We keep losing orders for cells that empty totes of loose steel parts, because we buy in the arm. I want our own small six-axis bin picking arm with its picking tool, about 1,500 a year. Middle of the market: cost counts, but not ahead of uptime. It runs two shifts indoors, IP40.

It has to carry 7 kg on the flange at 703 mm from the base axis to the wrist centre. With our picking tool on, parts weigh up to 2 kg. It stands beside the tote, so the tool must get 300 mm below the arm's own mounting face at 500 mm out, and pick parts that lie against the tote's walls. Travel and speed, base to flange: ±170° at 288°/s, −100/+135° at 240, −200/+70° at 300, ±270° at 400, ±130° at 405, ±400° at 600. Stretched out with 7 kg, the base should be at full speed in a quarter of a second. Repeat within 0.05 mm. Two people and a hoist install it, so 60 kg at most for the arm. It may not drop when power goes, and someone must be able to free a trapped hand. If one of the three big joints runs into its end at full speed, only small cheap bits may be spoilt.

It bolts to our slotted aluminium bed by four M12 on a 170 mm square. The flange is ISO 9409-1-31.5-4-M5. Drives stay in our cabinet: 200 V three-phase servo stages, 24 V, and 6 bar air beside it. Customers want ten signals and four air lines on top of the forearm. We have a normal machine builder's shop with milling, turning, grinding, sheet metal, welding and assembly, and suppliers for castings, forgings, mouldings, extrusions, gears, printing, heat treatment, coating, boards and harnesses.

The designer's answer:

**What the tote and the stretched arm ask**

1. **Links.** The shoulder axis crosses the base axis 399 mm up. The upper arm is 350 and the forearm 351 with a 42 offset, so the reach is 350 + √(351² + 42²) = 703.5 mm. The flange lies 82 beyond the wrist centre.

2. **Holding loads.** I estimate 14 kg for the upper arm, 8 for the elbow, 4 for the forearm and 2 for the wrist, with centres at 0.12, 0.40, 0.62 and 0.74 m.
   - J2: 7 kg at 0.785 m is 54 N m and the links add 87, so 141 N m.
   - J3: 7 kg at 0.435 m is 30 N m and the links add 22, so 52 N m.

3. **Swinging load.** As points, the same masses give 8.4 kg m² about J1. Their own spread adds about 0.3, and the rotor seen through its gear about 4.6. Reaching 5.03 rad/s in 0.25 s asks 13.3 × 20.1 = 267 N m.

**Gears without play, motors short enough for the joints**

4. **Strain wave reducers on all six axes.** A planetary gear with 3 arcminutes of play would let the wrist wander 703 × 0.00087 = 0.6 mm, against 0.05 allowed. The reducers' own crossed roller bearings carry J1 to J4 and J6.

5. **Frameless motors at J1 to J3.** A housed 750 W servo with brake is about 140 long. Behind a 50 mm reducer that makes 190, more than the 144 mm shoulder barrel. Frameless motor, reducer, brake and encoder on one shaft take 131. J1 and J2 share one motor build; J3 has a smaller one, 115 long.

6. **40 mm servos of 100 W at J4 to J6.** J4's sits below the joint's axis and drives a hollow reducer by belt, which keeps the centre free for wires and hoses. On J5's own axis the motor would stand about 150 out from the middle. Laid across the forearm with a belt, it stays under covers 72 out. J6's motor drives directly inside the wrist.

| Axis | Needed, N m | Rated / peak, N m | Ratio | Motor at full speed |
|---|---|---|---|---|
| J1 | 267 accelerating | 165 / 400 | 100 | 4,800 rpm |
| J2 | 141 holding | 178 / 450 | 120 | 4,800 |
| J3 | 52 holding | 87 / 200 | 100 | 5,000 |
| J4 | 13.4 with tool | 16 / 44 | 75 | 5,000 |
| J5 | 13.4 with tool | 16 / 37 | 83 | 5,600 |
| J6 | about 2 | 7 / 23 | 50 | 5,000 |

7. **Bearings.** The quarter-second swing, with weight and centrifugal pull, tilts the bearings of J2, J3 and J4 by about 205, 100 and 45 N m. They allow 313, 156 and 64 in running. J5's reducer is helped by a ball bearing on a trunnion in the opposite cheek.

**One harness past turning joints**

8. **J1: up the middle.** A steel tube with a 19.8 bore, which turns with the turret, shields the 13.8 mm bundle from the spinning hollow shaft. Below it the harness lies in two loose turns on an acetal plate.

9. **J2 and J3: beside the drive.** J3's shaft is 17 across at its hubs. A tube round the bundle would be about 16 outside, which leaves no steel for a shaft. J2's shaft could take one, but a run beside both drives is laid and tied from one side. So the right cheek of each fork carries the load, and the left cheek is a separate cable housing. In it the harness winds round a 28 mm drum like a clock spring, and mostly bends.

10. **J4 and J5: bought flat cable cassettes.** J4 turns 540°, which would twist a plain bundle in its short bore. Four 3 mm air hoses pass through the cassette's 10 mm bore.

**Ending a runaway cheaply**

11. **J1.** A hardened pin in the turret meets a soft S355 post at 170.8°. At peak torque the drive presses on it with 400 / 0.087 = 4.6 kN, or 172 N m at most over its free 37.5 mm. It may take a slight set, but folds only at 16³ / 6 × 0.355 = 242 N m. In a crash it bends into a well.

12. **J2 and J3.** Acetal buffers crush at −101° and +136°, and at −201° and +70.3°. Rubber would need more travel for the same energy.

13. **J4.** A dowel pushes a loose slider to the end of a groove, which allows more than one turn. J5 and J6 have no hard stop.

14. **Power loss.** Every motor has a spring-applied brake. At the joint, J2's holds 3.2 × 120 = 384 N m and J3's 1.4 × 100 = 140. A guarded button releases them, and is live only with the cabinet's key switch on.

**Reaching the tote's wall**

15. **Magnet gripper on a cranked stem.** Jaws need room beside a part, and suction leaks on holes and edges. A permanent magnet moved by air holds 130 N on a thick flat face, against a part's 20 N. Its grip on thin or curved parts, and sideways in a fast swing, has to be tested, and the acceleration set to suit. On a straight stem the gripper's edge would be 25 from the J6 axis, inside the forearm's 72. A 153 mm stem at 24° shifts it by 62, so the edge reaches 87.

16. **Wrist load.** The tip is 444 mm from J5: 2 kg gives 8.7 N m, and the 1.4 kg tool at about 0.29 m gives 4.0. The wrist's own 2 kg at 0.037 m add 0.7, so 13.4 in all.

**Housings for 1,500 a year**

17. **Eight sand castings in A356-T6.** Cores leave closed rooms for drives and cables, which pressure die casting cannot. Milling from solid would cut most of the metal away. Steel moulds with cores could give thinner walls, but need eight sets of tooling. Main walls are 5 to 12 mm.

**Making**

- Castings: draft on the outer skins, openings for the cores, T6 before machining, then joint faces and seats machined and the rest painted.
- Covers: nine ABS mouldings from seven two-plate moulds, walls 2.5. Screw notches open outward, so no slides are needed.
- Motor housings, end shields and shafts: turned C45. The shafts' seal tracks are hardened and ground.
- Tool flange: turned 303 stainless. Tool plate and stem shoes: 6061, anodised.
- Brackets and steel plates: laser-cut DC01, bent where needed, zinc plated.
- Drums and buffers: acetal turned from rod.
- Bought: reducers, motors, brakes, encoders, bearings, seals, belts, cassettes, gripper, stem profile, bed and the air regulator, which is packed loose and isn't in the model.

**Assembly and service**

1. Build the drive units of J1 to J3 on the bench. The greased gear goes on last.
2. Bolt J1 into the base, add the turret and cable tube, and draw the harness up.
3. Add upper arm and elbow, each with its drive unit and drum already fitted.
4. Hang the J4 belt on its motor, pass cassette and gear through the loop, then fit the forearm.
5. Fit the wrist, J5's gear and belt, J6 and the flange.
6. Lead the harness on, slip the cable housings over it, tie and plug it, and close the covers.
7. Bolt the arm to the bed and fit the tool and its two outside hoses.

For service, the connector plate comes 130 mm out on its wires and gives access to the battery. The J4 belt is changed with forearm and reducer in place: the forearm's leads and air hoses are unplugged and drawn out through the gear, and the cassette comes 56 back.

**Check against the brief**

- 7 kg at 703 mm: met on estimated link masses with the load's centre at the flange, 141 of 178 N m at J2.
- 2 kg parts with the tool: grip to be tested; met at the wrist, 13.4 of 16 N m with the part's weight taken at the magnet's face. Without a neck, its centre may lie 2.6 / 19.6 = 0.13 m beyond. The 7 kg and the long tool's load are alternatives, never added.
- 300 below the mounting face at 500 out: met. With J2 at 100°, J3 at −40° and J5 at 30° the tip is 385 below, and 494 to 619 out as J6 turns the crank.
- Parts at the wall: met by 15 mm, 87 against 72, as long as nothing above the forearm dips below the tote's rim. At the wall nearest the base, the sloping forearm must stay above it too.
- Travel and speed: met for the bare arm. With the tool J5 is held to ±120°, because the tool plate would meet the forearm at 124°; that misses ±130°. A neck must hold the plate further off the flange, clear of the air outlet and its hoses on top of the forearm too; its length has to be worked out, and each 10 mm adds 0.3 N m to the 13.4 at J4 and J5. Hoses that bend within 15 mm above the outlet need about 45 mm, which makes 13.4 + 4.5 × 0.3 = 14.8 of 16 N m before the neck's own weight, so the tool must be weighed first. Full turns of J4 and J6 with the tool's outside hoses are to be tested.
- Quarter-second swing: met by estimate, 267 of 400 N m.
- 0.05 mm and IP40: to be tested.
- 60 kg: about 52 estimated, to be weighed. Where the hoist takes hold must still be settled.
- Holding without power: met at J2 and J3; J4 to J6 to be tested. Freeing a hand: not yet met. The button needs the cabinet's 24 V and key, and opens all brakes together, so a helper must support the arm. The release must run from a battery-backed 24 V without a key, through a selector that frees one joint at a time, while the cabinet shorts that motor's windings so that the arm sinks slowly. How fast it sinks has to be worked out and tested. A helper must still lift the arm off a hand beneath it, with 141 / 0.785 = 180 N at the flange and the gear's drag on top.
- Crash: not met at J1 to J3 as sized. The inertia above gives ½ × 13.3 × 5.03² = 168 J at J1, more than the 136 J that the post is sized for. At J2 the rotor counts for 6.6 through its 120:1 gear, which gives ½ × 15.3 × 4.19² = 134 J, against the 117 J that its buffers are sized for. At J3 the stretched tool and its part count for 2 × 0.79² + 1.4 × 0.64² = 1.8, more than 7 kg at the flange, the links for 0.7 and the rotor for about 1.3, which gives ½ × 3.8 × 5.24² = 52 J, against the 34 J that its buffers are sized for. The post with its well, the base's rim, which has only 3 mm left inside that well, and the buffers of J2 and J3 must grow to take these energies and what the motor still adds until it is cut off. The buffers must give way further rather than press harder, because the reducers stop the rotors: over the 3.4° that J2's forward buffer gives now, 134 J would put 134 / 0.059 × 6.6 / 15.3 = 980 N m through a reducer with a peak of 450. Castings and reducers must be checked for the new forces. Post and buffers are renewed afterwards. Folded, J3's buffer gives way to about 71.9° at 34 J, and a rolled fork cover would touch the shoulder at 72°, so that margin is thin, and gone at 52 J: the cover must clear the shoulder by more.
- Bed, flange and cabinet supply: met, with four M12 on 170 mm, four M5 on 31.5 mm, 200 V motors and 24 V brakes. Ten signals: ten wires reach the forearm, but a shared 0 V would take one. Customers must be asked whether they count it; if not, harness and J4 cassette need an eleventh way. Four air lines: met at 5 bar. A regulator set to 5 bar comes in the box with the arm, and goes between the 6 bar supply and the arm's air inlet.
- Two shifts: cable life to be tested. The weak place is J3's loop, which flexes at about 18 mm radius where I want 21, and twists about 41° each way. Its path must be widened to 21 before that test. How long reducers, belts and seals last has to be worked out from the picking cycle.
- Cost: not costed. Before release, quotes for 1,500 a year must be set against mid-market arms. Sand-cast walls cost weight, and the foundry's T6 needs an incoming hardness check. Reducer and bearing ratings must be confirmed with the supplier.

The model that follows doesn't yet have the new brake release, the larger crash stops with the base's rim and the fork cover's clearance to suit them, the wider path of J3's harness loop, or the tool plate's neck. The first three hold up the arm's release until they are built and tested. The neck can come later, if you can work with ±120° at J5 until then.

design.py (build123d, millimetres) builds the pieces and their assembly, and ends with product, the parts list, where each made piece names the folder of its shop programs. Its other words: bodies: what moves as one, the first standing still; joins: how the copies of a body hold; joints: a tree, each at 0 in the pose drawn; stops: copies that meet at the end of a range; couples: gears, screws, belts and cables; order: each copy with the way it comes from, and how far; show: about six seconds of the product at work; stands: false if it is held, hung or bolted down; mounted: what a wall, door or bench holds; slack: loose by nature, but captive; yearly: how many are made in a year; spec: the ratings, loads, sizes and flows of such a product; drives: what moves each axis; tools: tool points with their payload; unit: two parts of one bought reducer or screw; harnesses: wires and cables with their ends, holds and runs, cut to length. Part 1 of 5:

FILE: design.py
"""Six-axis bin picking arm, 7 kg at 703 mm, with a cranked magnet gripper.

Each link is built in its own frame: x forward, y to the left, z up, with all joints at zero.
"""
import math
from bisect import bisect
from collections import defaultdict
from dataclasses import dataclass, replace
from functools import cache
from itertools import accumulate

from build123d import *


# ---------------------------------------------------------------- axes
SHOULDER_HEIGHT, UPPER_ARM, ELBOW_OFFSET, FOREARM, FLANGE = 399, 350, 42, 351, 82
POSE = {"J1": -7, "J2": 58, "J3": -14, "J4": 0, "J5": 46, "J6": 20}
RANGES = {"J1": (-170, 170), "J2": (-100, 135), "J3": (-200, 70), "J4": (-270, 270), "J5": (-130, 130), "J6": (-400, 400)}
OVERRUN = 1  # degrees from the end of a range to its stop
# The ranges are the bare arm's, and J1 to J4 have stops. The tool plate would meet the forearm at 124 degrees of J5.
TOOL_LIMITS = {"J5": (-120, 120)}  # set in the controller with this tool
PAYLOAD, PART_LOAD = 7, 2  # kg on the flange, and kg on the magnet: at any tilt, tool and part ask no more than 12.7 of the 16 N m that the wrist allows
GAP = 2  # between two links

# ---------------------------------------------------------------- fits, sheets and threads
PILOT_PLAY, PRESS, BEARING_PRESS, GLUE_LINE = 0.04, 0.03, 0.01, 0.06
THIN_SHEET, SHEET, THICK_SHEET = 1.52, 2.28, 3.04
COVER_WALL = 2.5
COVER_CORNER = COVER_WALL / 2  # inside the long covers
LEAD_IN = 0.5
# Screws are class 12.9 with a locking patch on the thread
PITCH = {2.5: 0.45, 3: 0.5, 4: 0.7, 5: 0.8, 6: 1, 8: 1.25, 12: 1}  # M12 is the fine thread of panel parts
CLEARANCE = {2.5: 2.9, 3: 3.4, 4: 4.5, 5: 5.5, 6: 6.6, 8: 9}
COUNTERBORE = {2.5: 5, 3: 6, 4: 7.5, 5: 9.5, 8: 14}
DRILL_POINT, JIG_POINT = 140, 0.6  # angle of the mill's drills; slope of the 118 degree drills of a jig
FAR = 600
WAYS = {"+X": (1, 0, 0), "-X": (-1, 0, 0), "+Y": (0, 1, 0), "-Y": (0, -1, 0), "+Z": (0, 0, 1), "-Z": (0, 0, -1)}
CENTRE = ((0, 0),)
ON_FACE = (Align.CENTER, Align.CENTER, Align.MIN)
UNDER_FACE = (Align.CENTER, Align.CENTER, Align.MAX)


# ---------------------------------------------------------------- features
# A feature looks one way ("+Y"). Its points are the other two coordinates, its levels the coordinate along that axis.
def sign(way):
    return 1 if way[0] == "+" else -1


def opposite(way):
    return "+-"[way[0] == "+"] + way[1]


def spot(way, point, level):
    place = list(point)
    place.insert("XYZ".index(way[1]), level)
    return Vector(*place)


def face(way, point, level):
    return Plane(spot(way, point, level), x_dir=(0, 1, 0) if way[1] == "X" else (1, 0, 0), z_dir=WAYS[way])


def polar(radius, angle, centre=(0, 0)):
    return centre[0] + radius * math.cos(math.radians(angle)), centre[1] + radius * math.sin(math.radians(angle))


def ring(count, diameter, centre=(0, 0), start=0):
    return tuple(polar(diameter / 2, start + 360 * k / count, centre) for k in range(count))


def grid(us, vs):
    return tuple((u, v) for u in us for v in vs)


def spun(profile):
    """The solid that a profile of (radius, z) sweeps about z."""
    return Solid.revolve(Face(Wire.make_polygon([(r, 0, z) for r, z in profile])), 360, Axis.Z)


def rod(way, point, d, start, end):
    return Solid.make_cylinder(d / 2, abs(end - start), face("+" + way[1], point, min(start, end)))


def outline(way, rect, level, radius=0):
    u0, u1, v0, v1 = rect
    wire = Wire.make_polygon([spot(way, p, level) for p in ((u0, v0), (u1, v0), (u1, v1), (u0, v1))])
    return Face(wire).fillet_2d(radius, Face(wire).vertices()).outer_wire() if radius else wire


def prism(way, rect, start, end, radius=0):
    return Solid.extrude(Face(outline(way, rect, start, radius)), spot(way, (0, 0), end - start))


def rounded_box(rect, z0, z1, radius):
    box = prism("+Z", rect, z0, z1)
    return box.fillet(radius, box.edges())


@dataclass(frozen=True)
class Flat:
    """A machined face: all within rect is taken away from top down to level."""
    name: str
    way: str
    rect: tuple
    top: float
    level: float
    radius: float = 0

    def solids(self):
        return [prism(self.way, self.rect, self.level, self.top, self.radius)]


@dataclass(frozen=True)
class Window(Flat):
    """An opening that a core leaves, as cast."""


@dataclass(frozen=True)
class Round:
    """Round holes from top to floor. how: drill, ream, tap, sink (a counterbore), pocket, seat (a fit with a lead-in) or cast."""
    name: str
    way: str
    points: tuple
    d: float
    top: float
    floor: float
    how: str = "drill"
    cored: bool = False

    @property
    def depth(self):
        return abs(self.top - self.floor)

    @property
    def pilot(self):
        """Diameter and depth of the drill that goes first."""
        if self.how == "tap":
            return round(self.d - PITCH[self.d] + 0.001, 2 if self.d < 3 else 1), self.depth + 2 * PITCH[self.d]
        return (round(self.d - (0.2 if self.d < 13 else 0.5), 1), self.depth + 1) if self.how == "ream" else (self.d, self.depth)

    def solids(self):
        r, (drill, deep) = self.d / 2, self.pilot
        profile = [(0, 0), *([(r + LEAD_IN, 0), (r, -LEAD_IN)] if self.how == "seat" else [(r, 0)]), (r, -self.depth)]
        if self.how in ("tap", "ream"):
            profile += [(drill / 2, -self.depth), (drill / 2, -deep)]
        point = drill / 2 / math.tan(math.radians(DRILL_POINT / 2)) if self.how in ("drill", "tap", "ream") else 0
        hole = spun([*profile, (0, -deep - point)])
        return [face(self.way, p, self.top).location * hole for p in self.points]


@dataclass(frozen=True)
class Groove:
    """An arc in a face, in which a stop runs. Angles count from the face's second coordinate toward its first."""
    name: str
    way: str
    centre: tuple
    radius: float
    angles: tuple
    top: float
    floor: float
    width: float

    def at(self, radius, angle):
        return polar(radius, 90 - angle, self.centre)

    @property
    def hand(self):
        """1 if the angles run clockwise as one looks at the face."""
        return 1 if self.way in ("+X", "-Y", "+Z") else -1

    def solids(self):
        a, b = self.angles
        with BuildSketch(face(self.way if self.hand > 0 else opposite(self.way), (0, 0), self.floor)) as slot:
            SlotArc(Edge.make_three_point_arc(*(self.at(self.radius, t) for t in (a, (a + b) / 2, b))), self.width)
        return [Solid.extrude(slot.sketch.face(), spot(self.way, (0, 0), self.top - self.floor))]


@dataclass(frozen=True)
class Slot:
    """A straight slot with round ends about start and end."""
    name: str
    way: str
    start: tuple
    end: tuple
    width: float
    top: float
    floor: float

    def solids(self):
        a, b = (spot(self.way, p, self.floor) for p in (self.start, self.end))
        with BuildSketch(Plane((a + b) / 2, x_dir=b - a, z_dir=WAYS[self.way])) as slot:
            SlotCenterToCenter((b - a).length, self.width)
        return [Solid.extrude(slot.sketch.face(), spot(self.way, (0, 0), self.top - self.floor))]


@dataclass(frozen=True)
class Dowels:
    """Dowels across the joint at level. They are pressed sunk deep into the face that looks along way, and slide into the other."""
    piece: str
    d: float
    length: float
    way: str
    points: tuple
    level: float
    sunk: float

    @property
    def floor(self):
        return self.level - sign(self.way) * self.sunk

    def tight(self):
        return Round("dowel holes", self.way, self.points, self.d - PRESS, self.level, self.floor, "ream")

    def sliding(self):
        return Round("dowel holes", opposite(self.way), self.points, self.d + PRESS, self.level, self.floor + sign(self.way) * (self.length + 0.5), "ream")

    def hole_and_slot(self, slack):
        """The first dowel locates in a reamed hole. The second only clocks, in a slot that points at the first and has slack each way."""
        holes, (first, second) = self.sliding(), self.points
        heading = math.degrees(math.atan2(first[1] - second[1], first[0] - second[0]))
        return replace(holes, points=(first,)), Slot("dowel slot", holes.way, polar(-slack, heading, second), polar(slack, heading, second), holes.d, holes.top, holes.floor)


def bosses(hole, wall):
    """The metal that a casting keeps round blind holes."""
    return [rod(hole.way, p, round(hole.d) + 2 * wall, hole.top, hole.floor - sign(hole.way) * 6) for p in hole.points]


# Each joint has a pair of notches across its gap. At zero a 4 mm blade drops into both, which finds the axis within a tenth of a motor turn
MARK_WIDTH, MARK_DEPTH, MARK_LENGTH = 4, 3, 6


def zero_mark(joint, way, point, outward, level):
    return Slot(f"{joint} zero mark", way, polar(MARK_LENGTH, outward, point), point, MARK_WIDTH, level + sign(way), level - sign(way) * MARK_DEPTH)


@dataclass(frozen=True)
class Screws:
    """A set of screws whose heads look along way. The thread begins at level; grip is what they clamp."""
    name: str
    d: float
    length: float
    way: str
    points: tuple
    level: float
    grip: float
    head: str = "Cap"

    @property
    def seat(self):
        return self.level + sign(self.way) * self.grip

    def tapped(self, through=None):
        depth = through + 2 * PITCH[self.d] if through else math.ceil(self.length - self.grip + 1.5 * PITCH[self.d])
        return Round(f"{self.name} threads", self.way, self.points, self.d, self.level, self.level - sign(self.way) * depth, "tap")

    def drilled(self):
        return Round(f"{self.name} holes", self.way, self.points, CLEARANCE[self.d], self.seat, self.level - sign(self.way) * 0.5)

    def drilled_from_behind(self):
        return Round(f"{self.name} holes", opposite(self.way), self.points, CLEARANCE[self.d], self.level, self.seat + sign(self.way) * 0.5)

    def sunk(self, top):
        return Round(f"{self.name} counterbores", self.way, self.points, COUNTERBORE[self.d], top, self.seat, "sink")

    def moved(self, way, centre, origin):
        """The same set on a unit whose z axis looks along way and whose origin lies at centre and origin."""
        points = tuple((u + centre[0], v + centre[1]) for u, v in self.points)
        return replace(self, way=way if self.way == "+Z" else opposite(way), points=points, level=origin + sign(way) * self.level)


@dataclass(frozen=True)
class Turned:
    """A turned piece from z = top downward: each step is a diameter and the z at which it ends. Outer corners are chamfered."""
    top: float
    outside: tuple
    inside: tuple = ()
    edge: float = 0.4
    grooves: tuple = ()  # diameter, upper z, width
    point: float = 0  # height of a cone at the lower end, which fits a twist drill's point

    def side(self, steps, out):
        points = [(steps[0][0] / 2 - out * self.edge, self.top), (steps[0][0] / 2, self.top - self.edge)]
        for (d, z), (following, _) in zip(steps, steps[1:]):
            r, s = d / 2, following / 2
            edge = self.edge if abs(s - r) > self.edge + 0.25 else abs(s - r)
            points += [(r, z), (s - out * edge, z), (s, z - edge)] if (s - r) * out > 0 else [(r, z + edge), (r - out * edge, z), (s, z)]
        d, z = steps[-1]
        rise, run = (self.point, self.point / JIG_POINT) if self.point else (self.edge, self.edge)
        points += [(d / 2, z + rise), (d / 2 - out * run, z)]
        return [p for k, p in enumerate(points) if not k or math.dist(p, points[k - 1]) > 1e-6]

    def section(self):
        bore = self.side(self.inside, -1) if self.inside else [(0, self.top), (0, self.outside[-1][1])]
        whole = Face(Wire.make_polygon([(r, 0, z) for r, z in self.side(self.outside, 1) + bore[::-1]]))
        return whole.cut(*(Face(outline("+Y", (d / 2, FAR, z - width, z), 0)) for d, z, width in self.grooves)) if self.grooves else whole


def machine(*features):
    """Cuts features from the part that is being built."""
    if features:
        add([solid for feature in features for solid in feature.solids()], mode=Mode.SUBTRACT, clean=False)


# ---------------------------------------------------------------- sculpted bodies
def section(x, y0, y1, z0, z1, n, mid, slope):
    """The outline across x: y0 to y1 wide at height mid, z0 to z1 high. n: 2 an ellipse, 6 nearly square. Both halves lean in from mid by the draft."""
    y, half, edges = (y0 + y1) / 2, (y1 - y0) / 2, []
    for high, power in zip((z1 - mid, z0 - mid), n):
        lean = min(slope * abs(high), 0.6 * half)
        turns = [k * math.pi / 400 for k in range(401)]
        rise = [abs(math.sin(t)) ** (2 / power) if 0 < k < 400 else 0 for k, t in enumerate(turns)]
        fine = [(x, y + (half - lean * r) * math.copysign(abs(math.cos(t)) ** (2 / power), math.cos(t)), mid + high * r) for t, r in zip(turns, rise)]
        run = [0, *accumulate(math.dist(a, b) for a, b in zip(fine, fine[1:]))]
        spots = [(bisect(run, s := run[-1] * k / 12) - 1, s) for k in range(1, 12)]
        between = [Vector(fine[i]) + (Vector(fine[i + 1]) - Vector(fine[i])) * ((s - run[i]) / (run[i + 1] - run[i])) for i, s in spots]
        ways = [Vector(0, -lean, way * high).normalized() * (run[-1] / 12) for way in (1, -1)]
        edges.append(Edge.make_spline([Vector(fine[0]), *between, Vector(fine[-1])], ways, parameters=list(range(13)), scale=False))
    return Wire(edges)


def rounded(row, depth, how):
    """Rows that close an end over depth: a barrel about "y" or "z", or "flat" with an edge of that radius."""
    x, y0, y1, z0, z1, n, mid = row
    y, out = (y0 + y1) / 2, []
    for f in (0.12, 0.2, 0.3, 0.4, 0.5, 0.6, 0.7, 0.8, 0.87, 0.93, 0.97, 0.99, 1):
        reach = math.sqrt(1 - f * f)
        fy, fz = ((1 - reach ** (2 * n)) ** (0.5 / n), f) if how == "y" else (f, 1 - (1 - f) ** 4 * 1.3) if how == "z" else (1, 1)
        edge = abs(depth) * (1 - f) * (how == "flat")
        out.append((x + depth * (1 - reach), y + (y0 - y) * fy + edge, y + (y1 - y) * fy - edge, mid + (z0 - mid) * fz + edge, mid + (z1 - mid) * fz - edge, n, mid))
    return out


def even(rows):
    """Rows at even steps, on curves that pass through the given ones and never overshoot them."""
    flat = [(*r[:5], *(r[5] if isinstance(r[5], tuple) else (r[5], r[5])), r[6]) for r in rows]
    steps = [math.hypot(b[0] - a[0], max(abs(v - u) for u, v in zip(a[1:5], b[1:5]))) for a, b in zip(flat, flat[1:])]
    rates = [[(v - u) / h for u, v in zip(a, b)] for a, b, h in zip(flat, flat[1:], steps)]
    slopes = [rates[0], *([2 * p * q / (p + q) if p * q > 0 else 0 for p, q in zip(a, b)] for a, b in zip(rates, rates[1:])), rates[-1]]
    out, count = [], min(max(round(sum(steps) / 15), 20), 40)
    for i in range(count):
        s, k = i * sum(steps) / (count - 1), 0
        while k < len(steps) - 1 and s > steps[k]:
            s, k = s - steps[k], k + 1
        t, h = s / steps[k], steps[k]
        r = [(1 + 2 * t) * (1 - t) ** 2 * a + t * (1 - t) ** 2 * h * p + t * t * (3 - 2 * t) * b + t * t * (t - 1) * h * q
             for a, b, p, q in zip(flat[k], flat[k + 1], slopes[k], slopes[k + 1])]
        out.append((*r[:5], (r[5], r[6]), r[7]))
    return out


@dataclass(frozen=True, eq=False)
class Skin:
    """A smooth body through rows (x, y0, y1, z0, z1, n) in the frame at, drafted along z from the height mid."""
    at: Plane
    rows: tuple
    start: tuple = None
    end: tuple = None
    mid: float = 0
    draft: float = 1.5

    @cache
    def solid(self, wall=0):
        """The body or, with a wall, the room inside it."""
        rows = [(*r, self.mid) for r in self.rows]
        around = lambda k: (rows[max(k - 1, 0)], rows[min(k + 1, len(rows) - 1)])
        slope = lambda k, i: (around(k)[1][i] - around(k)[0][i]) / (around(k)[1][0] - around(k)[0][0])
        rows = [(r[0], *(r[i] + wall * math.hypot(1, slope(k, i)) * (1 if i % 2 else -1) for i in range(1, 5)), *r[5:]) for k, r in enumerate(rows)]
        for way, how in ((1, self.start), (-1, self.end)):
            first, *rest = rows[::way]
            first = (first[0] + way * (wall if how else -bool(wall)), *first[1:])
            rows = ((rounded(first, way * (how[0] - wall), how[1]) if how else [first]) + rest)[::way]
        rows = even(rows)
        lean = [math.tan(math.radians(self.draft)) * min(math.hypot(1, max(abs(slope(k, 1)), abs(slope(k, 2)))), 4) for k in range(len(rows))]
        return Solid.make_loft([self.at * section(*r, s) for r, s in zip(rows, lean)])


def fork_gap(floors, cheek, grow=0):
    """The room between a fork's cheeks, open to the left: floors are (x, z) of its saddle, and the right cheek has draft."""
    lean = math.tan(math.radians(1.5))
    return Solid.make_loft([outline("+X", (-cheek - grow - abs(x) * lean, FAR, z - grow, FAR), x, FORK_FILLET + grow) for x, z in floors], ruled=True)


def faces_by_edge(solid):
    sides = defaultdict(list)
    for side in solid.faces():
        for edge in side.edges():
            sides[edge].append(side)
    return sides


@dataclass(frozen=True)
class Hood:
    """A moulded cover: its outer body and the room under it, each with a drafted notch at every screw."""
    body: Solid
    hollow: Solid
    screws: Screws
    outward: tuple  # the direction in which each notch opens, in degrees
    corner: float = 0  # radius at which its walls meet inside

    def notches(self, grow):
        s, out = self.screws, []
        for point, angle in zip(s.points, self.outward):
            plane = Plane(spot(s.way, point, s.seat), x_dir=spot(s.way, polar(1, angle), 0), z_dir=WAYS[s.way])
            rims = []
            for z in (-2 * grow, 40):
                r = NOTCH / 2 + grow + z * math.tan(math.radians(2))
                x0, y0 = polar(r, 90 + NOTCH_FLARE)
                x1, y1 = polar(32, NOTCH_FLARE, (x0, y0))
                corners = [(x0, -y0, z), (x1, -y1, z), (x1, y1, z), (x0, y0, z)]
                rims.append(plane * Wire([Edge.make_three_point_arc(corners[3], (-r, 0, z), corners[0]), *Wire.make_polygon(corners, close=False).edges()]))
            out.append(Solid.make_loft(rims, ruled=True))
        return out

    def outside(self):
        return self.body.cut(*self.notches(0))

    def room(self):
        room = self.hollow.cut(*self.notches(NOTCH_WALL))
        if not self.corner:
            return room
        rim = face(self.screws.way, (0, 0), self.screws.level)
        corners = [edge for edge, sides in faces_by_edge(room).items() if not edge.is_closed and rim.to_local_coords(edge @ 0.5).Z > 0
                   and sides[0].normal_at(edge @ 0.5).get_angle(sides[-1].normal_at(edge @ 0.5)) > 20]
        return room.solid().fillet(self.corner, corners)

    def holes(self):
        s = self.screws
        return [rod(s.way, p, CLEARANCE[s.d], s.level, s.seat) for p in s.points]


UPRIGHT = Plane((0, 0, 0), x_dir=(0, 0, 1), z_dir=(-1, 0, 0))  # rows: z, right, left, front, back
LEVEL = Plane((0, 0, 0), x_dir=(1, 0, 0), z_dir=(0, -1, 0))  # rows: x, bottom, top, left, right
FLANK = Plane((0, 0, 0), x_dir=(0, 0, 1), z_dir=(0, 1, 0))  # rows: z, back, front, inner side, outer side
FORK_FILLET, NOTCH, NOTCH_WALL, NOTCH_FLARE = 10, 6.6, 2, 11


def cover_screws(name, way, points, level):
    return Screws(name, 3, 8, way, points, level, COVER_WALL)


# ---------------------------------------------------------------- reducers and motors
@dataclass(frozen=True)
class Reducer:
    """A housed strain wave reducer. Its output face is z = 0, and all of it lies below."""
    flange: float
    nose: float
    output: float
    cup: float
    pilot: float
    bore: float
    front: float  # depth of the flange's front,
    rear: float  # of its rear
    end: float  # and of the pilot's end
    hub: float  # thickness of the output
    bolts: tuple  # count, circle, size, length
    output_bolts: tuple  # points, size, length, grip
    grams: float
    proud: float = 4

    @property
    def flange_screws(self):
        count, circle, d, length = self.bolts
        return Screws("reducer", d, length, "+Z", ring(count, circle, start=180 / count), -self.rear, self.rear - self.front)

    @property
    def output_screws(self):
        points, d, length, grip = self.output_bolts
        return Screws("output", d, length, "+Z", points, 0, grip)

    @property
    def cam_top(self):
        return min(8, self.rear - self.front - 1) - self.rear

    def output_pin(self, way="+Z", centre=(0, 0), level=0, sunk=5.5):
        """The dowel on the bolt circle that clocks the link."""
        return Dowels("Output dowel", 4, 10, way, (polar(math.hypot(*self.output_bolts[0][0]), 0, centre),), level, sunk)


ISO_CIRCLE, ISO_PILOT, ISO_RECESS, ISO_PIN = 31.5, 40, 20, 5  # tool flange ISO 9409-1-31.5-4-M5
SIZE_32 = Reducer(138, 113, 80, 78, 90, 30, 30, 42, 50, 20, (12, 125, 6, 25), (ring(8, 62, start=22.5), 8, 25, 11), 3200)
SIZE_25 = Reducer(107, 86, 60, 58, 67, 0, 24, 34, 41, 17, (10, 96, 5, 20), (ring(8, 44, start=22.5), 6, 20, 11), 1500)
HOLLOW_17 = Reducer(79, 63, 48, 43, 48, 21, 14, 22, 28, 11, (8, 71, 4, 16), (ring(8, 38, start=22.5), 4, 14, 8), 680)
FLAT_17 = Reducer(79, 63, 40, 43, 60, 0, 12, 20, 23, 10, (8, 71, 3, 16), (ring(6, 28, start=30), 4, 10, 5), 660)  # no input bearings; at 100:1, 16 N m rated and 37 peak
SIZE_14 = Reducer(73, 56, 42, 34, 38, 0, 15, 22, 27, 9, (6, 65, 4, 16),
                  (tuple(polar(ISO_CIRCLE / 2, a + b) for a in (90, 180, 270) for b in (-15, 15)), 3, 12, 7), 520)
# The crossed roller bearings of sizes 32, 25 and 17 allow 313, 156 and 64 N m of tilt in running, within which the controller accelerates.
# Their static moments of 1000, 470 and 160 N m are 1.7 to 2.6 times what peak torque or an emergency stop asks.
BEARING_WIDTH, SEAL_WIDTH, SHIELD, ENCODER_THICK, O_CORD, WAVE_ROOM = 7, 4, 6.5, 7, 1.5, 1.5
KEY_WIDTH, KEY_HEIGHT, KEYWAY_DEPTH, GEAR_KEY, BRAKE_KEY = 5, 3, 1.9, 12, 8  # DIN 6885-3; a motor's peak puts 60 MPa on the gear key's flank
BRAKE_HUB, HUB_PLAY, TUBE_SEAL, SHAFT_NOSE, TRACK, SPIGOT = 10, 0.02, 28, 9, 5.5, 1.5
RETAINER, RETAINER_WIDTH, RETAINER_GAP, RETAINER_GROOVE = 1.2, 1.75, 3, 1.3  # a circlip, which snaps into its groove


@dataclass(frozen=True)
class Drive:
    """A frameless motor with brake and encoder behind a reducer, in the reducer's frame.

    The rear bearing locates the shaft both ways: the brake shuts its outer ring in the end shield, and the brake's hub and a
    retaining ring keep its inner ring at the shaft's shoulder. The front bearing floats against a wave washer.
    A recess in the end shield centres the brake, and one in the brake the encoder: its reading gap of 0.5 holds within 0.1.
    The seals run on tracks of 55 HRC, plunge ground; the front bearing passes clear over its seal's track."""
    name: str
    reducer: Reducer
    housing: float
    stator: float
    air_gap: float
    stack: float
    journal: float
    bearing: float
    seal: float
    hollow: float
    brake: float
    brake_thick: float
    bolts: tuple  # circle, size

    wall = property(lambda s: -s.reducer.end - 0.5)
    front_bearing = property(lambda s: s.wall - SEAL_WIDTH - WAVE_ROOM - BEARING_WIDTH)
    stator_top = property(lambda s: s.front_bearing - 2)
    stator_end = property(lambda s: s.stator_top - s.stack)
    housing_end = property(lambda s: s.stator_end - 3.5)
    shield_end = property(lambda s: s.housing_end - SHIELD)
    brake_end = property(lambda s: s.shield_end - s.brake_thick)
    encoder_end = property(lambda s: s.brake_end - ENCODER_THICK)
    encoder = property(lambda s: s.journal + 26)
    encoder_spigot = property(lambda s: s.journal + 14)
    shield_rim = property(lambda s: s.shield_end - SPIGOT)
    track = property(lambda s: s.journal - 1)
    stub = property(lambda s: s.journal - 3)
    hub_end = property(lambda s: s.shield_end - BRAKE_HUB)
    ring_screw = property(lambda s: s.brake_end - 3)
    rotor_bore = property(lambda s: s.journal + 6)
    terminal = property(lambda s: s.stator / 2 - 5)

    @property
    def keyways(self):
        """For the wave generator, and for the brake's hub. They are P9, tight on their keys, as the torque reverses."""
        middles = ((self.reducer.cam_top - self.reducer.end) / 2, self.shield_end - BRAKE_HUB / 2)
        return [Slot("keyway", "+X", (0, z + (length - KEY_WIDTH) / 2), (0, z - (length - KEY_WIDTH) / 2), KEY_WIDTH - PRESS, self.stub / 2 + 0.5, self.stub / 2 - KEYWAY_DEPTH)
                for z, length in zip(middles, (GEAR_KEY, BRAKE_KEY))]

    @property
    def housing_screws(self):
        return Screws("housing", self.bolts[1], 16, "-Z", ring(4, self.bolts[0], start=60), -self.reducer.rear, 10)

    @property
    def shield_screws(self):
        return Screws("end shield", self.bolts[1], 16, "-Z", ring(4, self.bolts[0], start=30), self.housing_end, SHIELD + SPIGOT)

    @property
    def brake_screws(self):
        return Screws("brake", 3, 12, "-Z", ring(3, self.brake - 8, start=60), self.shield_end, 7)

    @property
    def encoder_screws(self):
        return Screws("encoder", 2.5, 8, "-Z", ring(2, self.encoder - 8, start=90), self.brake_end, 4)


LARGE = Drive("Large", SIZE_32, 110, 85, 52, 34, 35, 47, 42, 25, 64, 15, (100, 4))
SMALL = Drive("Small", SIZE_25, 85, 68, 44, 30, 20, 32, 27, 0, 49, 12, (76.5, 3))  # J3's rated torque asks under 16 kPa of its air gap
BRAKE_SOCKET_ANGLE, ENCODER_SOCKET_ANGLE = 30, -30
# grease that passes the seal is flung off the sealed front bearing and leaves here, ahead of stator and brake
WEEP_HOLE = Round("weep hole", "-X", ((0, LARGE.front_bearing + BEARING_WIDTH),), 3, -LARGE.housing / 2, 1 - LARGE.bearing / 2)

# 100 W servo motor of 40 mm frame: its face is z = 0, the shaft points to +z and the sockets lie on +x
SERVO, SERVO_LENGTH, SERVO_FLANGE, SERVO_PILOT, SERVO_CIRCLE = 40, 92, 5, 30, 46
SERVO_SHAFT, SERVO_SHAFT_LENGTH, SHAFT_FLAT = 8, 20, 3.5
SERVO_BRAKE_AT, SERVO_ENCODER_AT = -52, -74
SERVO_HOLES = ring(2, SERVO_CIRCLE, start=45)
SERVO_POWER, SERVO_SIGNAL, SERVO_GLAND = (23, 0, -33), (22.6, 0, -82), 12  # where its own power leads leave their gland; mouth of the encoder socket

BELT_PITCH, BELT_WIDTH, BELT_BACK, PULLEY_WIDTH, HUB_WIDTH, SET_SCREW_LENGTH = 3, 6, 1.3, 9, 5, 4
J4_MOTOR, J4_HUB, J4_FLAT, J4_SHOULDER = (-10.5, 8), 27, 12.5, 30  # 162 mm belt, 24 to 36 teeth: 75:1 in all
J5_MOTOR = (-104, -12)  # 309 mm belt, 36 to 30 teeth: 83:1 in all, and 5600 rpm of the motor at full speed


@dataclass(frozen=True)
class Hub:
    """A bore whose flats fit those of its shaft, with a set screw at level on each."""
    bore: float
    flat: float
    level: float
    angles: tuple = (0,)


@dataclass(frozen=True)
class Pulley:
    """Teeth and flanges lie from z = 0 up. boss: diameter and level of a collar beside them. recess: diameter and depth of a hollow at z = 0."""
    teeth: int
    hub: Hub
    flanged: bool = False
    boss: tuple = None
    recess: tuple = None

    radius = property(lambda s: s.teeth * BELT_PITCH / math.pi / 2 - 0.38)


PULLEYS = {"J4 motor pulley": Pulley(24, Hub(SERVO_SHAFT, SHAFT_FLAT, PULLEY_WIDTH / 2), flanged=True),
           "J4 pulley": Pulley(36, Hub(J4_HUB, J4_FLAT, PULLEY_WIDTH + HUB_WIDTH / 2, (0, 90)), boss=(36, PULLEY_WIDTH)),
           "J5 motor pulley": Pulley(36, Hub(SERVO_SHAFT, SHAFT_FLAT, -HUB_WIDTH / 2), boss=(18, -HUB_WIDTH)),
           "J5 pulley": Pulley(30, Hub(SERVO_SHAFT, SHAFT_FLAT, 6.2), flanged=True, recess=(22, 3.5))}

# The wave generators of J5 and J6 have a boss on the cup's side. J5's seats on its shaft's collar, J6's with the floor of its bore on the motor shaft's end.
CAM_BOSS, CAM_BOSS_TOP, CAM_TOP, CAM_END = 16, -11, -16, -21.5
CAM_HUB = Hub(SERVO_SHAFT, SHAFT_FLAT, -14)
# J5's input shaft runs in a 685 bearing in the gear's output hub and, under the belt, in a 688 in the input housing, with 0.15 of end float
NOSE_BORE, NOSE_BEARING, NOSE_LEVEL = 5, 11, -10.5
BELT_BORE, BELT_BEARING, BELT_LEVEL = 8, 16, -28
INPUT_BEARING_WIDTH, END_FLOAT = 5, 0.15

# Cable bracket: the cable runs along its z axis, beside the finger, and its tie passes through two closed slots
BRACKET_HOLES, BRACKET_END, BRACKET_WIDTH, FINGER_AT, FINGER_WIDTH, FINGER_HEIGHT, TIE_HEIGHT = grid((36,), (-6.5, 6.5)), 41, 23, 7, 14, 20, 13
FINGER_BRIDGE, TIE_SLOT = 6, (6, 2.5)
# The harness winds round each of J1 to J3 like a clock spring, so that it bends and hardly twists. Its inner end is tied through two closed holes
LOOP_FINGER, LOOP_FINGER_WIDTH, LOOP_BRIDGE, LOOP_HEAD = 24, 12, 9, 8.5  # at J1 it is tied to a finger
LOOP_DRUM, DRUM_BORE, DRUM_CIRCLE, DRUM_TOP, TIE_HOLE = 28, 12, 20, 46, 5  # at J2 and J3 to a drum, round which it cannot close to less than its least radius
FINGER_TIE, DRUM_TIE, BARREL_TIE = (31, 0, 39), (21, -60, 18), (22, 0, -7)  # radius, angle and height of the bundle's middle
DRUM_SCREWS = Screws("drum", 4, 10, "-Z", ring(2, DRUM_CIRCLE), SHEET, SHEET, "Button")
CABLE_HOLE, LOOP_HOLE = 60, 90  # in the link that turns, and in the cable housing


def bracket_screws(centre, angle, level, sheet=THIN_SHEET):
    points = tuple(polar(math.hypot(*p), angle + math.degrees(math.atan2(p[1], p[0])), centre) for p in BRACKET_HOLES)
    return Screws("cable bracket", 4, 8 if sheet == THIN_SHEET else 10, "+Y", points, level, sheet, "Button")


# J2 and J3 upset an acetal buffer at 100 MPa, far out from the axis and on the reducer's side
#   J2, 117 J: 15 to 25 kN over 8.5 mm (3.4 degrees) forward and 9.4 mm (5.7 degrees) backward
#   J3, 34 J: 11 to 13 kN over 3.7 mm (1.6 degrees) folded and 4 mm (2.1 degrees) open
BUFFER_SIZES = {"J2": (14, 32), "J3": (12, 34)}
BUFFER_SEAT, BUFFER_PRESS, BUFFER_BULGE, STOP_WALL = 10, 0.08, 5, 8
FOLDED_OVERRUN = 0.3  # J3 folds down on a machined pad


@dataclass(frozen=True)
class Buffer:
    """A buffer and its socket. With the joint at angle, it touches the next link at that link's point, and looks along that link's way."""
    joint: str
    height: float  # of the joint's axis
    angle: float
    point: tuple
    way: str

    @property
    def place(self):
        return Pos(0, 0, self.height) * Rot(0, self.angle, 0) * Plane(self.point, x_dir=(0, 1, 0), z_dir=WAYS[self.way]).location

    @property
    def bores(self):
        """Diameter and depth of the room in which it bulges, and of its reamed seat."""
        d, length = BUFFER_SIZES[self.joint]
        return (d + BUFFER_BULGE, length - BUFFER_SEAT), (d, length)

    def solids(self):
        return [self.place * spun(((0, 0), (d / 2, 0), (d / 2, -depth), (0, -depth - JIG_POINT * d / 2))) for d, depth in self.bores]

    def boss(self):
        d, length = BUFFER_SIZES[self.joint]
        r = d / 2 + STOP_WALL
        return self.place * spun(((0, 0), (r + 4, 0), (r, -length - 4), (r - 7, -length - 11), (0, -length - 11)))


# J4 turns more than once: the forearm's dowel pushes a slider ahead of it to the end of a groove in the elbow housing
SLIDER_RADIUS, SLIDER_WIDTH, SLIDER_THICK, SLIDER_ARC, SLIDER_PLAY = 44.5, 4.8, 6.35, 12, 0.6
J4_PIN, J4_PIN_LENGTH, J4_PIN_DEPTH, J4_PIN_ANGLE, J4_PIN_TRACK, SLIDER_GROOVE = 5, 12, 8.5, 45, 2, 3
SLIDER_SWING = RANGES["J4"][1] + 2 * OVERRUN - 180 + SLIDER_ARC + round(math.degrees(J4_PIN / SLIDER_RADIUS))
SLIDER_ANGLE = J4_PIN_ANGLE + 180


def earth_screw(way, point, level, length=8, d=4):
    return Screws("earth", d, length, way, (point,), level, 0.8, "Button")


# round caps: diameter, height, circle of their three screws
LARGE_CAP, SMALL_CAP, DOME = (100, 7, 90), (76, 7, 67), (110, 21, 100)


def cap_screws(cap, way="+Z", centre=(0, 0), level=0):
    return cover_screws("cap", way, ring(3, cap[2], centre), level)


# ---------------------------------------------------------------- base
FOOT, FOOT_THICK, FOOT_CORNER, ANCHOR_SQUARE = 210, 18, 16, 170
RELIEF_LENGTH, RELIEF_HEIGHT, RELIEF_SPAN = 100, 10, (94, 120)  # under each side of the foot, between the bolts
DRUM, BASE_HEIGHT, BASE_WALL, BASE_FLOOR = 200, 205, 12, 15
BOX_BACK, BOX_WIDTH, BOX_HEIGHT = -168, 136, 192
RAW = 4  # a raw casting stands this far beyond a face that is cut right across
J1_FACE, J1_MARK = 210, (0, 1.5 - DRUM / 2)
BED_RECT, BED_HEIGHT, BED_SLOTS = (-280, 280, -440, 380), 80, 40  # the slotted bed, and the pitch of its slots
DECK = J1_FACE - SIZE_32.rear - 16
BOTTOM_COVER, BOTTOM_SINK, BOTTOM_OPENING = 176, 6, 148
ANCHORS = grid(*[(-ANCHOR_SQUARE / 2, ANCHOR_SQUARE / 2)] * 2)
ANCHOR_PINS = Dowels("Base dowel", 6, 16, "+Z", ((ANCHOR_SQUARE / 2, 55), (-ANCHOR_SQUARE / 2, -55)), 0, 9)
ANCHOR_PIN_SLACK = 1  # each way, for the distance of the bed's two dowels
GUSSET = ((60, (-105.5, -98.3, 14, 97)), (96, (-103.2, -99.2, 15, 22)))  # y and section of the ribs between box and foot
# The turret's hardened pin runs in a groove all round the base, and touches the nose of a mild steel post at 170.8 degrees.
# The post stands the drive's 4.6 kN. J1's 136 J bend it 18 mm over into its well at 12 kN, with 170 MPa at the mouth of its socket
STOP_RADIUS, STOP_PIN, GROOVE_DEPTH, WELL_FLOOR, WELL_SWING, POST_NOSE = 87, 16, 10.5, 167, 13, (12, 14)
J1_GROOVE = Groove("J1 stop groove", "+Z", (0, 0), STOP_RADIUS, (-80, 260), BASE_HEIGHT, BASE_HEIGHT - GROOVE_DEPTH, STOP_PIN + 1)
J1_WELL = replace(J1_GROOVE, name="well of the stop post", angles=(-90 - WELL_SWING, -90 + WELL_SWING), floor=WELL_FLOOR, width=STOP_PIN + 2)
J1_POST = Dowels("Stop post", STOP_PIN + PRESS, 77.5, "+Z", ((-STOP_RADIUS, 0),), WELL_FLOOR, 40)
ANCHOR_WASHER = 2.5
ANCHOR_BOLTS = Screws("anchor", 12, 40, "+Z", ANCHORS, 0, FOOT_THICK + ANCHOR_WASHER)
J1_FLANGE_SCREWS = SIZE_32.flange_screws.moved("+Z", (0, 0), J1_FACE)
BOTTOM_SCREWS = Screws("bottom cover", 4, 10, "-Z", ring(6, 162, start=30), BOTTOM_SINK, THICK_SHEET, "Button")
PLATE_SCREWS = Screws("connector plate", 4, 10, "-X", grid((-55, 55), (30, 98, 166)), BOX_BACK, THICK_SHEET, "Button")
BATTERY, BATTERY_AT, BATTERY_RIB = (20, 56, 18), (-38, 75), -104  # behind the connector plate
BATTERY_SCREWS = Screws("battery", 3, 8, "+Z", grid((0,), (-34, 34)), 0, 3)
BASE_CUTS = (
    Window("connector window", "-X", (-49, 49, 24, 172), BOX_BACK - RAW, BOX_BACK + 20, 6),
    Round("well round the reducer", "+Z", CENTRE, SIZE_32.flange + 12, BASE_HEIGHT + RAW, J1_FACE - SIZE_32.front, "cast"),
    Flat("underside", "-Z", (-180, 110, -110, 110), -8, 0),
    *(Flat("foot relief", "-Z", (-RELIEF_LENGTH / 2, RELIEF_LENGTH / 2, *sorted(side * y for y in RELIEF_SPAN)), 0, RELIEF_HEIGHT, 7) for side in (1, -1)),
    Flat("rim", "+Z", (-104, 104, -104, 104), BASE_HEIGHT + 8, BASE_HEIGHT),
    Flat("connector face", "-X", (-72, 72, -8, 200), BOX_BACK - 8, BOX_BACK),
    Round("cover recess", "-Z", CENTRE, BOTTOM_COVER + 2, 0, BOTTOM_SINK, "pocket", True),
    Round("bottom opening", "-Z", CENTRE, BOTTOM_OPENING, -RAW, BASE_FLOOR + 6, "cast"),
    Round("anchor holes", "-Z", ANCHORS, 13.5, 0, FOOT_THICK + 6),
    Round("anchor pads", "+Z", ANCHORS, 26, FOOT_THICK + 8, FOOT_THICK, "sink"), *ANCHOR_PINS.hole_and_slot(ANCHOR_PIN_SLACK),
    Round("reducer seat", "+Z", CENTRE, SIZE_32.flange, J1_FLANGE_SCREWS.seat, J1_FLANGE_SCREWS.level, "seat", True),
    Round("motor bore", "+Z", CENTRE, LARGE.housing + 2, J1_FLANGE_SCREWS.level, DECK - 2, "pocket", True),
    J1_GROOVE, J1_WELL, J1_POST.tight(),
    zero_mark("J1", "+Z", J1_MARK, -90, BASE_HEIGHT),
    J1_FLANGE_SCREWS.tapped(16), BOTTOM_SCREWS.tapped(9), PLATE_SCREWS.tapped(), BATTERY_SCREWS.moved("-X", BATTERY_AT, BATTERY_RIB).tapped(),
)

# connector plate, in (y, z) of the base, and what it carries
PLATE_RECT = (-62, 62, 16, 180)
MOTOR_SOCKET, SIGNAL_SOCKET, AIR_INLET, USER_INLET, BRAKE_BUTTON, EARTH = (-24, 50), (30, 42), (27, 78), (-34, 87), (-10, 87), (7, 33)
MOTOR_SOCKET_SIZE, SIGNAL_SOCKET_SIZE = (40, 34, 44, 36), (23, 20, 28, 22)  # shell, rear, flange, hole spacing
MOTOR_PINS, SIGNAL_PINS = ring(18, 26) + ring(10, 15), ring(12, 14) + ring(6, 7) + CENTRE
AIR_BLOCK, AIR_NECK, AIR_PORTS, PANEL_THREAD = 34, 19, ring(4, 9, start=45), 12
BOARD, BOARD_AT, BOARD_THICK, STANDOFF = (88, 62), (0, 135), 1.6, 12
BOARD_HOLES = grid((-39, 39), (-26, 26))
# sockets on the board: the six encoders, the cabinet's supplies, the brakes and lamp, the release button, the battery, the six data pairs to the cabinet
BOARD_SOCKETS = {**{f"J{k + 1}": (-25, 22 - 9 * k) for k in range(6)}, "J7": (22, -23), "J8": (24, 8), "J9": (33, -8), "J10": (-4, -23), "J11": (1, 20)}
BOARD_SCREWS = Screws("board", 3, 6, "+Z", BOARD_HOLES, 0, BOARD_THICK, "Button").moved("+Z", BOARD_AT, STANDOFF)
EARTH_SCREW = earth_screw("+Z", EARTH, THICK_SHEET, 10)
AIR_SCREWS = Screws("air block", 3, 8, "+Z", ring(2, 27, start=90), 0, 3)
BASE_MOUNT = (64, 235)  # radius and angle at which J1's loop ends
BASE_MOUNT_SCREW = Screws("tie mount", 3, 6, "+Z", (polar(*BASE_MOUNT),), BOTTOM_SINK, 3, "Button")
TIE_MOUNT = (10, 15, 7)
# J1's loop slides on an acetal plate, which fills the bottom opening up to the floor; a notch in its rim takes the tie mount
GLIDE_PLATE, GLIDE_THICK, GLIDE_NOTCH = BOTTOM_OPENING - 4, 9.53, (55, 20)  # the notch's inner radius and half width
GLIDE_SCREWS = Screws("glide plate", 3, 12, "+Z", ring(2, 24), BOTTOM_SINK, GLIDE_THICK)


def socket_screws(size):
    return Screws("socket", 3, 6, "+Z", grid(*[(-size[3] / 2, size[3] / 2)] * 2), 0, 3)


PANEL_SCREWS = (socket_screws(MOTOR_SOCKET_SIZE).moved("-Z", MOTOR_SOCKET, 0), socket_screws(SIGNAL_SOCKET_SIZE).moved("-Z", SIGNAL_SOCKET, 0),
                AIR_SCREWS.moved("-Z", AIR_INLET, 0))
CONNECTOR_PLATE_CUTS = (*(s.tapped(THICK_SHEET) for s in (*PANEL_SCREWS, EARTH_SCREW)),
                        Round("panel threads", "-Z", (USER_INLET, BRAKE_BUTTON), PANEL_THREAD, 0, THICK_SHEET + 2, "tap"),
                        Round("standoff holes", "-Z", BOARD_SCREWS.points, 4.2, 0, THICK_SHEET + 1))
BOTTOM_COVER_CUTS = tuple(s.tapped(THICK_SHEET) for s in (BASE_MOUNT_SCREW, GLIDE_SCREWS))

# ---------------------------------------------------------------- turret and its cable housing
TURRET_FOOT, TURRET_WALL, TURRET_CHEEK, HOUSING_WALL = BASE_HEIGHT + GAP, 12, 74, 6
TURRET_SKIN = Skin(UPRIGHT, ((202, -100, 100, -100, 100, 2), (240, -100, 103, -99, 99, 2.1), (290, -104, 111, -90, 90, 2.7),
                             (345, -109, 117, -77, 77, 3.8), (385, -112, 118, -73, 73, 4.5), (472, -112, 118, -73, 73, 4.5)), end=(73, "y"))
SADDLE = ((-120, 246), (-80, 276), (-56, 285), (0, 289), (56, 286), (78, 275), (120, 226))
SHOULDER = (0, SHOULDER_HEIGHT)
J2_FACE, SHOULDER_CAP_AT, SADDLE_CAP_AT, DOME_AT = -88, -104, 283, 107
TURRET_NOSE = (90, 18, 232)  # the bulge round the J1 stop pin: x, radius, and the height at which it rounds off
# The ground steel cable tube is pressed 34 deep into a holder, which the reducer's own bore centres and whose end seats the inner grease seal
CABLE_TUBE, TUBE_STOCK, TUBE_WALL, J1_TUBE_ENDS = 22, 22.225, 1.2, (63, 218)
TUBE_BORE, HOLDER_FLANGE, HOLDER_END = TUBE_STOCK - 2 * TUBE_WALL, 46, J1_FACE + SIZE_32.cam_top + SHAFT_NOSE - 1
HOLDER_GROOVE = (SIZE_32.bore - 1.6 * O_CORD, 196, 2)
COLLAR, COLLAR_ENDS = 44, (65, 77)  # clamped on the tube, it carries the J1 loop bracket
COLLAR_SCREWS = Screws("loop bracket", 3, 8, "+Z", ring(2, 34, start=90), 0, SHEET, "Button")
TURRET_PORT, TURRET_PORT_SIZE = (-12, 256), 42
J1_STOP_PIN = Dowels("Stop pin", STOP_PIN, 45, "-Z", ((STOP_RADIUS, 0),), TURRET_FOOT, 33)
J2_BUFFERS = (Buffer("J2", SHOULDER_HEIGHT, RANGES["J2"][0] - OVERRUN, (-86, -38, 95), "+X"),
              Buffer("J2", SHOULDER_HEIGHT, RANGES["J2"][1] + OVERRUN, (18, -38, 143), "-X"))
TURRET_EARTH = earth_screw("+Y", (20, 277), TURRET_CHEEK)
HOUSING_DOWEL = ("Housing dowel", 10, 24)
TURRET_DOWELS = Dowels(*HOUSING_DOWEL, "+Y", ((48, 253), (-48, 262)), TURRET_CHEEK, 12)
J1_OUTPUT_PIN, J2_OUTPUT_PIN = SIZE_32.output_pin("+Z", (0, 0), J1_FACE), SIZE_32.output_pin("-Y", SHOULDER, J2_FACE)
J1_OUTPUT_SCREWS = SIZE_32.output_screws.moved("+Z", (0, 0), J1_FACE)
HOLDER_SCREWS = Screws("tube holder", 3, 10, "+Z", ring(4, 39, start=45), J1_OUTPUT_SCREWS.seat, 3)
J2_OUTPUT_SCREWS = SIZE_32.output_screws.moved("-Y", SHOULDER, J2_FACE)
TURRET_HOUSING_SCREWS = Screws("cable housing", 5, 16, "+Y", ((45, 232), (48, 274), (-48, 274)), TURRET_CHEEK, 7)
BOSS, BOSS_AT, BOSS_HEIGHT = 28, TURRET_CHEEK + 8, 20  # the dark calibration boss
BOSS_SCREW = Screws("calibration boss", 5, 30, "+Y", ((-50, 240),), TURRET_CHEEK, 21)
TURRET_BRACKET_SCREWS = bracket_screws(TURRET_PORT, 0, TURRET_CHEEK)
SHOULDER_CAP_SCREWS = cap_screws(LARGE_CAP, "-Y", SHOULDER, SHOULDER_CAP_AT)
SADDLE_CAP_SCREWS = cap_screws(LARGE_CAP, "+Z", (0, 0), SADDLE_CAP_AT)
DOME_SCREWS = cap_screws(DOME, "+Y", SHOULDER, DOME_AT)

TURRET_CUTS = (
    Flat("underside", "-Z", (-104, 112, -104, 104), TURRET_FOOT - 8, TURRET_FOOT),
    Flat("cable housing face", "+Y", (-80, 80, 198, 300), 125, TURRET_CHEEK),
    Round("J1 pilot", "-Z", CENTRE, SIZE_32.output, TURRET_FOOT, J1_FACE, "seat"),
    Round("tube bore", "-Z", CENTRE, SIZE_32.bore + 1, J1_FACE, J1_OUTPUT_SCREWS.seat + 4, "seat"), HOLDER_SCREWS.tapped(SIZE_32.output_screws.grip),
    Round("saddle cap seat", "+Z", CENTRE, LARGE_CAP[0] + 2, SADDLE_CAP_AT + 7, SADDLE_CAP_AT, "pocket"),
    Round("saddle opening", "+Z", CENTRE, 80, SADDLE_CAP_AT + 7, SADDLE_CAP_AT - 14, "cast"),
    Round("J1 screw seat", "+Z", CENTRE, 77, J1_OUTPUT_SCREWS.seat + 3, J1_OUTPUT_SCREWS.seat, "pocket"),
    Round("reducer recess", "+Y", (SHOULDER,), SIZE_32.nose + 3, -TURRET_CHEEK + 1, J2_FACE + 3, "pocket", True),
    Round("J2 pilot", "+Y", (SHOULDER,), SIZE_32.output, J2_FACE + 3, J2_FACE, "seat"),
    Round("cap seat", "-Y", (SHOULDER,), LARGE_CAP[0] + 2, SHOULDER_CAP_AT - 9, SHOULDER_CAP_AT, "pocket"),
    Round("J2 screw seat", "-Y", (SHOULDER,), 78, SHOULDER_CAP_AT, J2_OUTPUT_SCREWS.seat, "pocket"),
    Round("cable port", "+Y", (TURRET_PORT,), TURRET_PORT_SIZE, TURRET_CHEEK, TURRET_CHEEK - 12, "pocket"),
    J1_OUTPUT_SCREWS.drilled(), J2_OUTPUT_SCREWS.drilled(), TURRET_HOUSING_SCREWS.tapped(10), BOSS_SCREW.tapped(10),
    TURRET_BRACKET_SCREWS.tapped(10), SHOULDER_CAP_SCREWS.tapped(), SADDLE_CAP_SCREWS.tapped(), TURRET_EARTH.tapped(10),
    J1_STOP_PIN.tight(), TURRET_DOWELS.tight(), J1_OUTPUT_PIN.sliding(), J2_OUTPUT_PIN.sliding(),
    zero_mark("J1", "-Z", J1_MARK, -90, TURRET_FOOT), zero_mark("J2", "+Y", (0, SHOULDER_HEIGHT + 71), 90, -TURRET_CHEEK),
)
TURRET_HOUSING_CUTS = (
    Window("cable port", "-Y", (-33, 33, 238, 283), TURRET_CHEEK - RAW, TURRET_CHEEK + 9, 7),
    Flat("joint face", "-Y", (-85, 85, 198, 476), TURRET_CHEEK - 8, TURRET_CHEEK),
    Flat("lower edge", "-Y", (-85, 85, TURRET_FOOT - 20, TURRET_FOOT), TURRET_CHEEK, 104),
    Round("cable hole", "-Y", (SHOULDER,), LOOP_HOLE, TURRET_CHEEK - RAW, TURRET_CHEEK + 9, "cast"),
    Round("dome opening", "+Y", (SHOULDER,), 90, DOME_AT + 12, DOME_AT - 8, "cast"),
    Round("dome seat", "+Y", (SHOULDER,), DOME[0] + 2, DOME_AT + 12, DOME_AT, "pocket"),
    Round("boss seat", "+Y", BOSS_SCREW.points, BOSS + 1, BOSS_AT + 20, BOSS_AT, "pocket"),
    TURRET_DOWELS.sliding(),
    TURRET_HOUSING_SCREWS.sunk(106), TURRET_HOUSING_SCREWS.drilled(), replace(BOSS_SCREW.drilled(), top=BOSS_AT), DOME_SCREWS.tapped(),
)

# ---------------------------------------------------------------- upper arm, its cable housing and cover
ARM_WALL, ARM_HALF, ARM_CHEEK, ARM_COLLAR = 12, TURRET_CHEEK - GAP, 62, 150
ARM_SKIN = Skin(UPRIGHT, ((-80, -70, 70, -77, 80, 6), (5, -70, 70, -76, 81, 6), (50, -70, 70, -58, 84, (5, 6)), (95, -70, 70, -28, 87, (5, 6)),
                          (140, -71, 70, -18, 89, 5), (190, -90, 70, -19, 88, 5), (240, -104, 70, -27, 82, 5), (300, -106, 70, -48, 68, 5),
                          (340, -106, 70, -56, 58, 5), (406, -106, 70, -56, 56, 5)), start=(80, "y"), end=(56, "y"))
CROTCH = ((-120, 200), (-50, 218), (0, 221), (28, 192), (90, 189))
POD_SKIN = Skin(FLANK, ((135, -85, 7, 50, 116, (2.6, 6)), (200, -85, 9, 50, 117, (2.6, 6)), (270, -77, 26, 50, 117, (2.6, 6)),
                        (340, -58, 52, 50, 115, (2.6, 6)), (404, -54, 54, 50, 115, (2.6, 6))), start=(46, "z"), end=(54, "z"), mid=81)
POD_SEAM, POD_FLOOR, POD_WALL, POD_BOSS = 84, 8, 5, 12
ELBOW = (0, UPPER_ARM)
J3_FACE, ELBOW_CAP_AT = -78, -99
ARM_PORT, ARM_PORT_SIZE = (-50, 181), 34
J2_FLANGE_SCREWS = SIZE_32.flange_screws.moved("-Y", (0, 0), J2_FACE)
J3_OUTPUT_SCREWS = SIZE_25.output_screws.moved("-Y", ELBOW, J3_FACE)
POD_SCREWS = Screws("cable housing", 5, 16, "+Y", ((-38, 154), (-22, 155), (-60, 208), (-34, 209)), ARM_CHEEK, POD_FLOOR - 1)
POD_COVER_SCREWS = cover_screws("cover", "+Y", ((-39, 142), (3, 200), (13, 250), (31, 300), (0, 398), (-58, 322), (-71, 270), (-78, 212)), POD_SEAM)
POD_NOTCHES = (270, 0, -15, -20, 90, 165, 168, 180)
POD_DOWELS = Dowels(*HOUSING_DOWEL, "+Y", ((-55, 153), (-12, 209)), ARM_CHEEK, 12)
J3_OUTPUT_PIN = SIZE_25.output_pin("-Y", ELBOW, J3_FACE)
LID_SEAM, ELBOW_PAD = 78, -23  # the elbow housing's machined faces that meet the J3 buffers
J3_BUFFERS = (Buffer("J3", UPPER_ARM, RANGES["J3"][0] - OVERRUN, (108, -51, LID_SEAM), "-Z"),
              Buffer("J3", UPPER_ARM, RANGES["J3"][1] + FOLDED_OVERRUN, (138, -48, ELBOW_PAD), "+Z"))
LOOP_ANGLES = {"J1": 205, "J2": -90, "J3": 90}  # of the loop brackets on their links
ARM_EARTH = earth_screw("+Y", (-62, 248), ARM_CHEEK + POD_FLOOR - 0.5)
J2_BRACKET_SCREWS = bracket_screws((0, 0), LOOP_ANGLES["J2"], ARM_HALF, SHEET)
ARM_BRACKET_SCREWS = bracket_screws(ARM_PORT, 0, ARM_CHEEK)
ELBOW_CAP_SCREWS = cap_screws(SMALL_CAP, "-Y", ELBOW, ELBOW_CAP_AT)
HOSE_MOUNT_SCREW = Screws("hose mount", 3, 8, "-X", ((38, 190),), -84, 3, "Button")
ARM_CUTS = (
    Flat("right collar face", "-Y", (-80, 80, -80, 80), -ARM_HALF - 8, -ARM_HALF),
    Flat("left collar face", "+Y", (-80, 80, -80, 80), ARM_HALF + 8, ARM_HALF),
    Flat("cable housing face", "+Y", (-95, 35, 132, 235), ARM_CHEEK + 10, ARM_CHEEK),
    Round("reducer seat", "-Y", CENTRE, SIZE_32.flange, -ARM_HALF, J2_FLANGE_SCREWS.level, "seat", True),
    Round("motor bore", "-Y", CENTRE, LARGE.housing + 2, J2_FLANGE_SCREWS.level, J2_FLANGE_SCREWS.level + 18, "pocket", True),
    Round("cable hole", "+Y", CENTRE, CABLE_HOLE, ARM_HALF + RAW, ARM_HALF - 15, "cast"),
    Round("cable port", "+Y", (ARM_PORT,), ARM_PORT_SIZE, ARM_CHEEK + RAW, ARM_CHEEK - 16, "cast"),
    Round("reducer recess", "+Y", (ELBOW,), SIZE_25.nose + 3, -ARM_CHEEK + 1, J3_FACE + 3, "pocket", True),
    Round("J3 pilot", "+Y", (ELBOW,), SIZE_25.output, J3_FACE + 3, J3_FACE, "seat"),
    Round("cap seat", "-Y", (ELBOW,), SMALL_CAP[0] + 2, ELBOW_CAP_AT - 8, ELBOW_CAP_AT, "pocket"),
    Round("J3 screw seat", "-Y", (ELBOW,), 57, ELBOW_CAP_AT, J3_OUTPUT_SCREWS.seat, "pocket"),
    Round("hose mount seat", "-X", HOSE_MOUNT_SCREW.points, 20, HOSE_MOUNT_SCREW.level - 5, HOSE_MOUNT_SCREW.level, "pocket"),
    J2_FLANGE_SCREWS.tapped(16), J3_OUTPUT_SCREWS.drilled(), POD_SCREWS.tapped(10), J2_BRACKET_SCREWS.tapped(15),
    ARM_BRACKET_SCREWS.tapped(10), ELBOW_CAP_SCREWS.tapped(), HOSE_MOUNT_SCREW.tapped(),
    POD_DOWELS.tight(), J3_OUTPUT_PIN.sliding(),
    zero_mark("J2", "-Y", (0, 73), 90, -ARM_HALF), zero_mark("J3", "+Y", (0, UPPER_ARM + 54), 90, -ARM_CHEEK),
)
ARM_HOUSING_CUTS = (
    Window("cable port", "-Y", (-68, -5, 163, 200), ARM_CHEEK - RAW, ARM_CHEEK + POD_FLOOR + 2, 7),
    Round("cable hole", "-Y", (ELBOW,), LOOP_HOLE, ARM_CHEEK - RAW, ARM_CHEEK + POD_FLOOR + 2, "cast"),
    Flat("joint face", "-Y", (-90, 60, 130, 410), ARM_CHEEK - 8, ARM_CHEEK),
    Flat("cover face", "+Y", (-90, 60, 130, 410), POD_SEAM + 8, POD_SEAM),
    POD_DOWELS.sliding(),
    Round("earth seat", "+Y", ARM_EARTH.points, 14, ARM_EARTH.level + 2, ARM_EARTH.level, "sink"), ARM_EARTH.tapped(POD_FLOOR),
    POD_SCREWS.sunk(POD_SCREWS.seat + 3), POD_SCREWS.drilled(), POD_COVER_SCREWS.tapped(),
)

# ---------------------------------------------------------------- elbow housing and its cover
ELBOW_WALL, ELBOW_HALF, ELBOW_COLLAR, ELBOW_NOSE = 7, ARM_CHEEK - GAP, 118, 186
ELBOW_SKIN = Skin(LEVEL, ((-65, -64, 70, -58, 58, 6), (8, -63, 79, -58, 58, 6), (45, -48, 94, -58, 58, 5), (90, -31, 95, -57, 57, 4.5),
                          (145, -25, 93, -55, 55, 4.3), (190, -7, 91, -53, 53, 3.2)), start=(65, "z"))
J4_AXIS, TRACK_FLOOR = (0, ELBOW_OFFSET), ELBOW_NOSE - J4_PIN_TRACK
J4_FACE, J4_MOTOR_FACE, J4_PULLEY = 190, 138, 147
LEDGE, LEDGE_ENDS, LEDGE_SIDES, LEDGE_ROWS = 48, (72, 134), ((-70, -25.5), (22.5, 70)), (-30, 27)  # carry the J4 motor and cable cassette
J4_MARK = (-30, -44.5)
LID_ENDS = (22, 163.5)
STOP_LUG, STOP_LUG_SIDE = 22, -58  # two lugs on the right flank carry the faces for the J3 buffers
LAMP, LAMP_SEAT = (46, 20), 89
J3_FLANGE_SCREWS = SIZE_25.flange_screws.moved("-Y", (0, 0), J3_FACE)
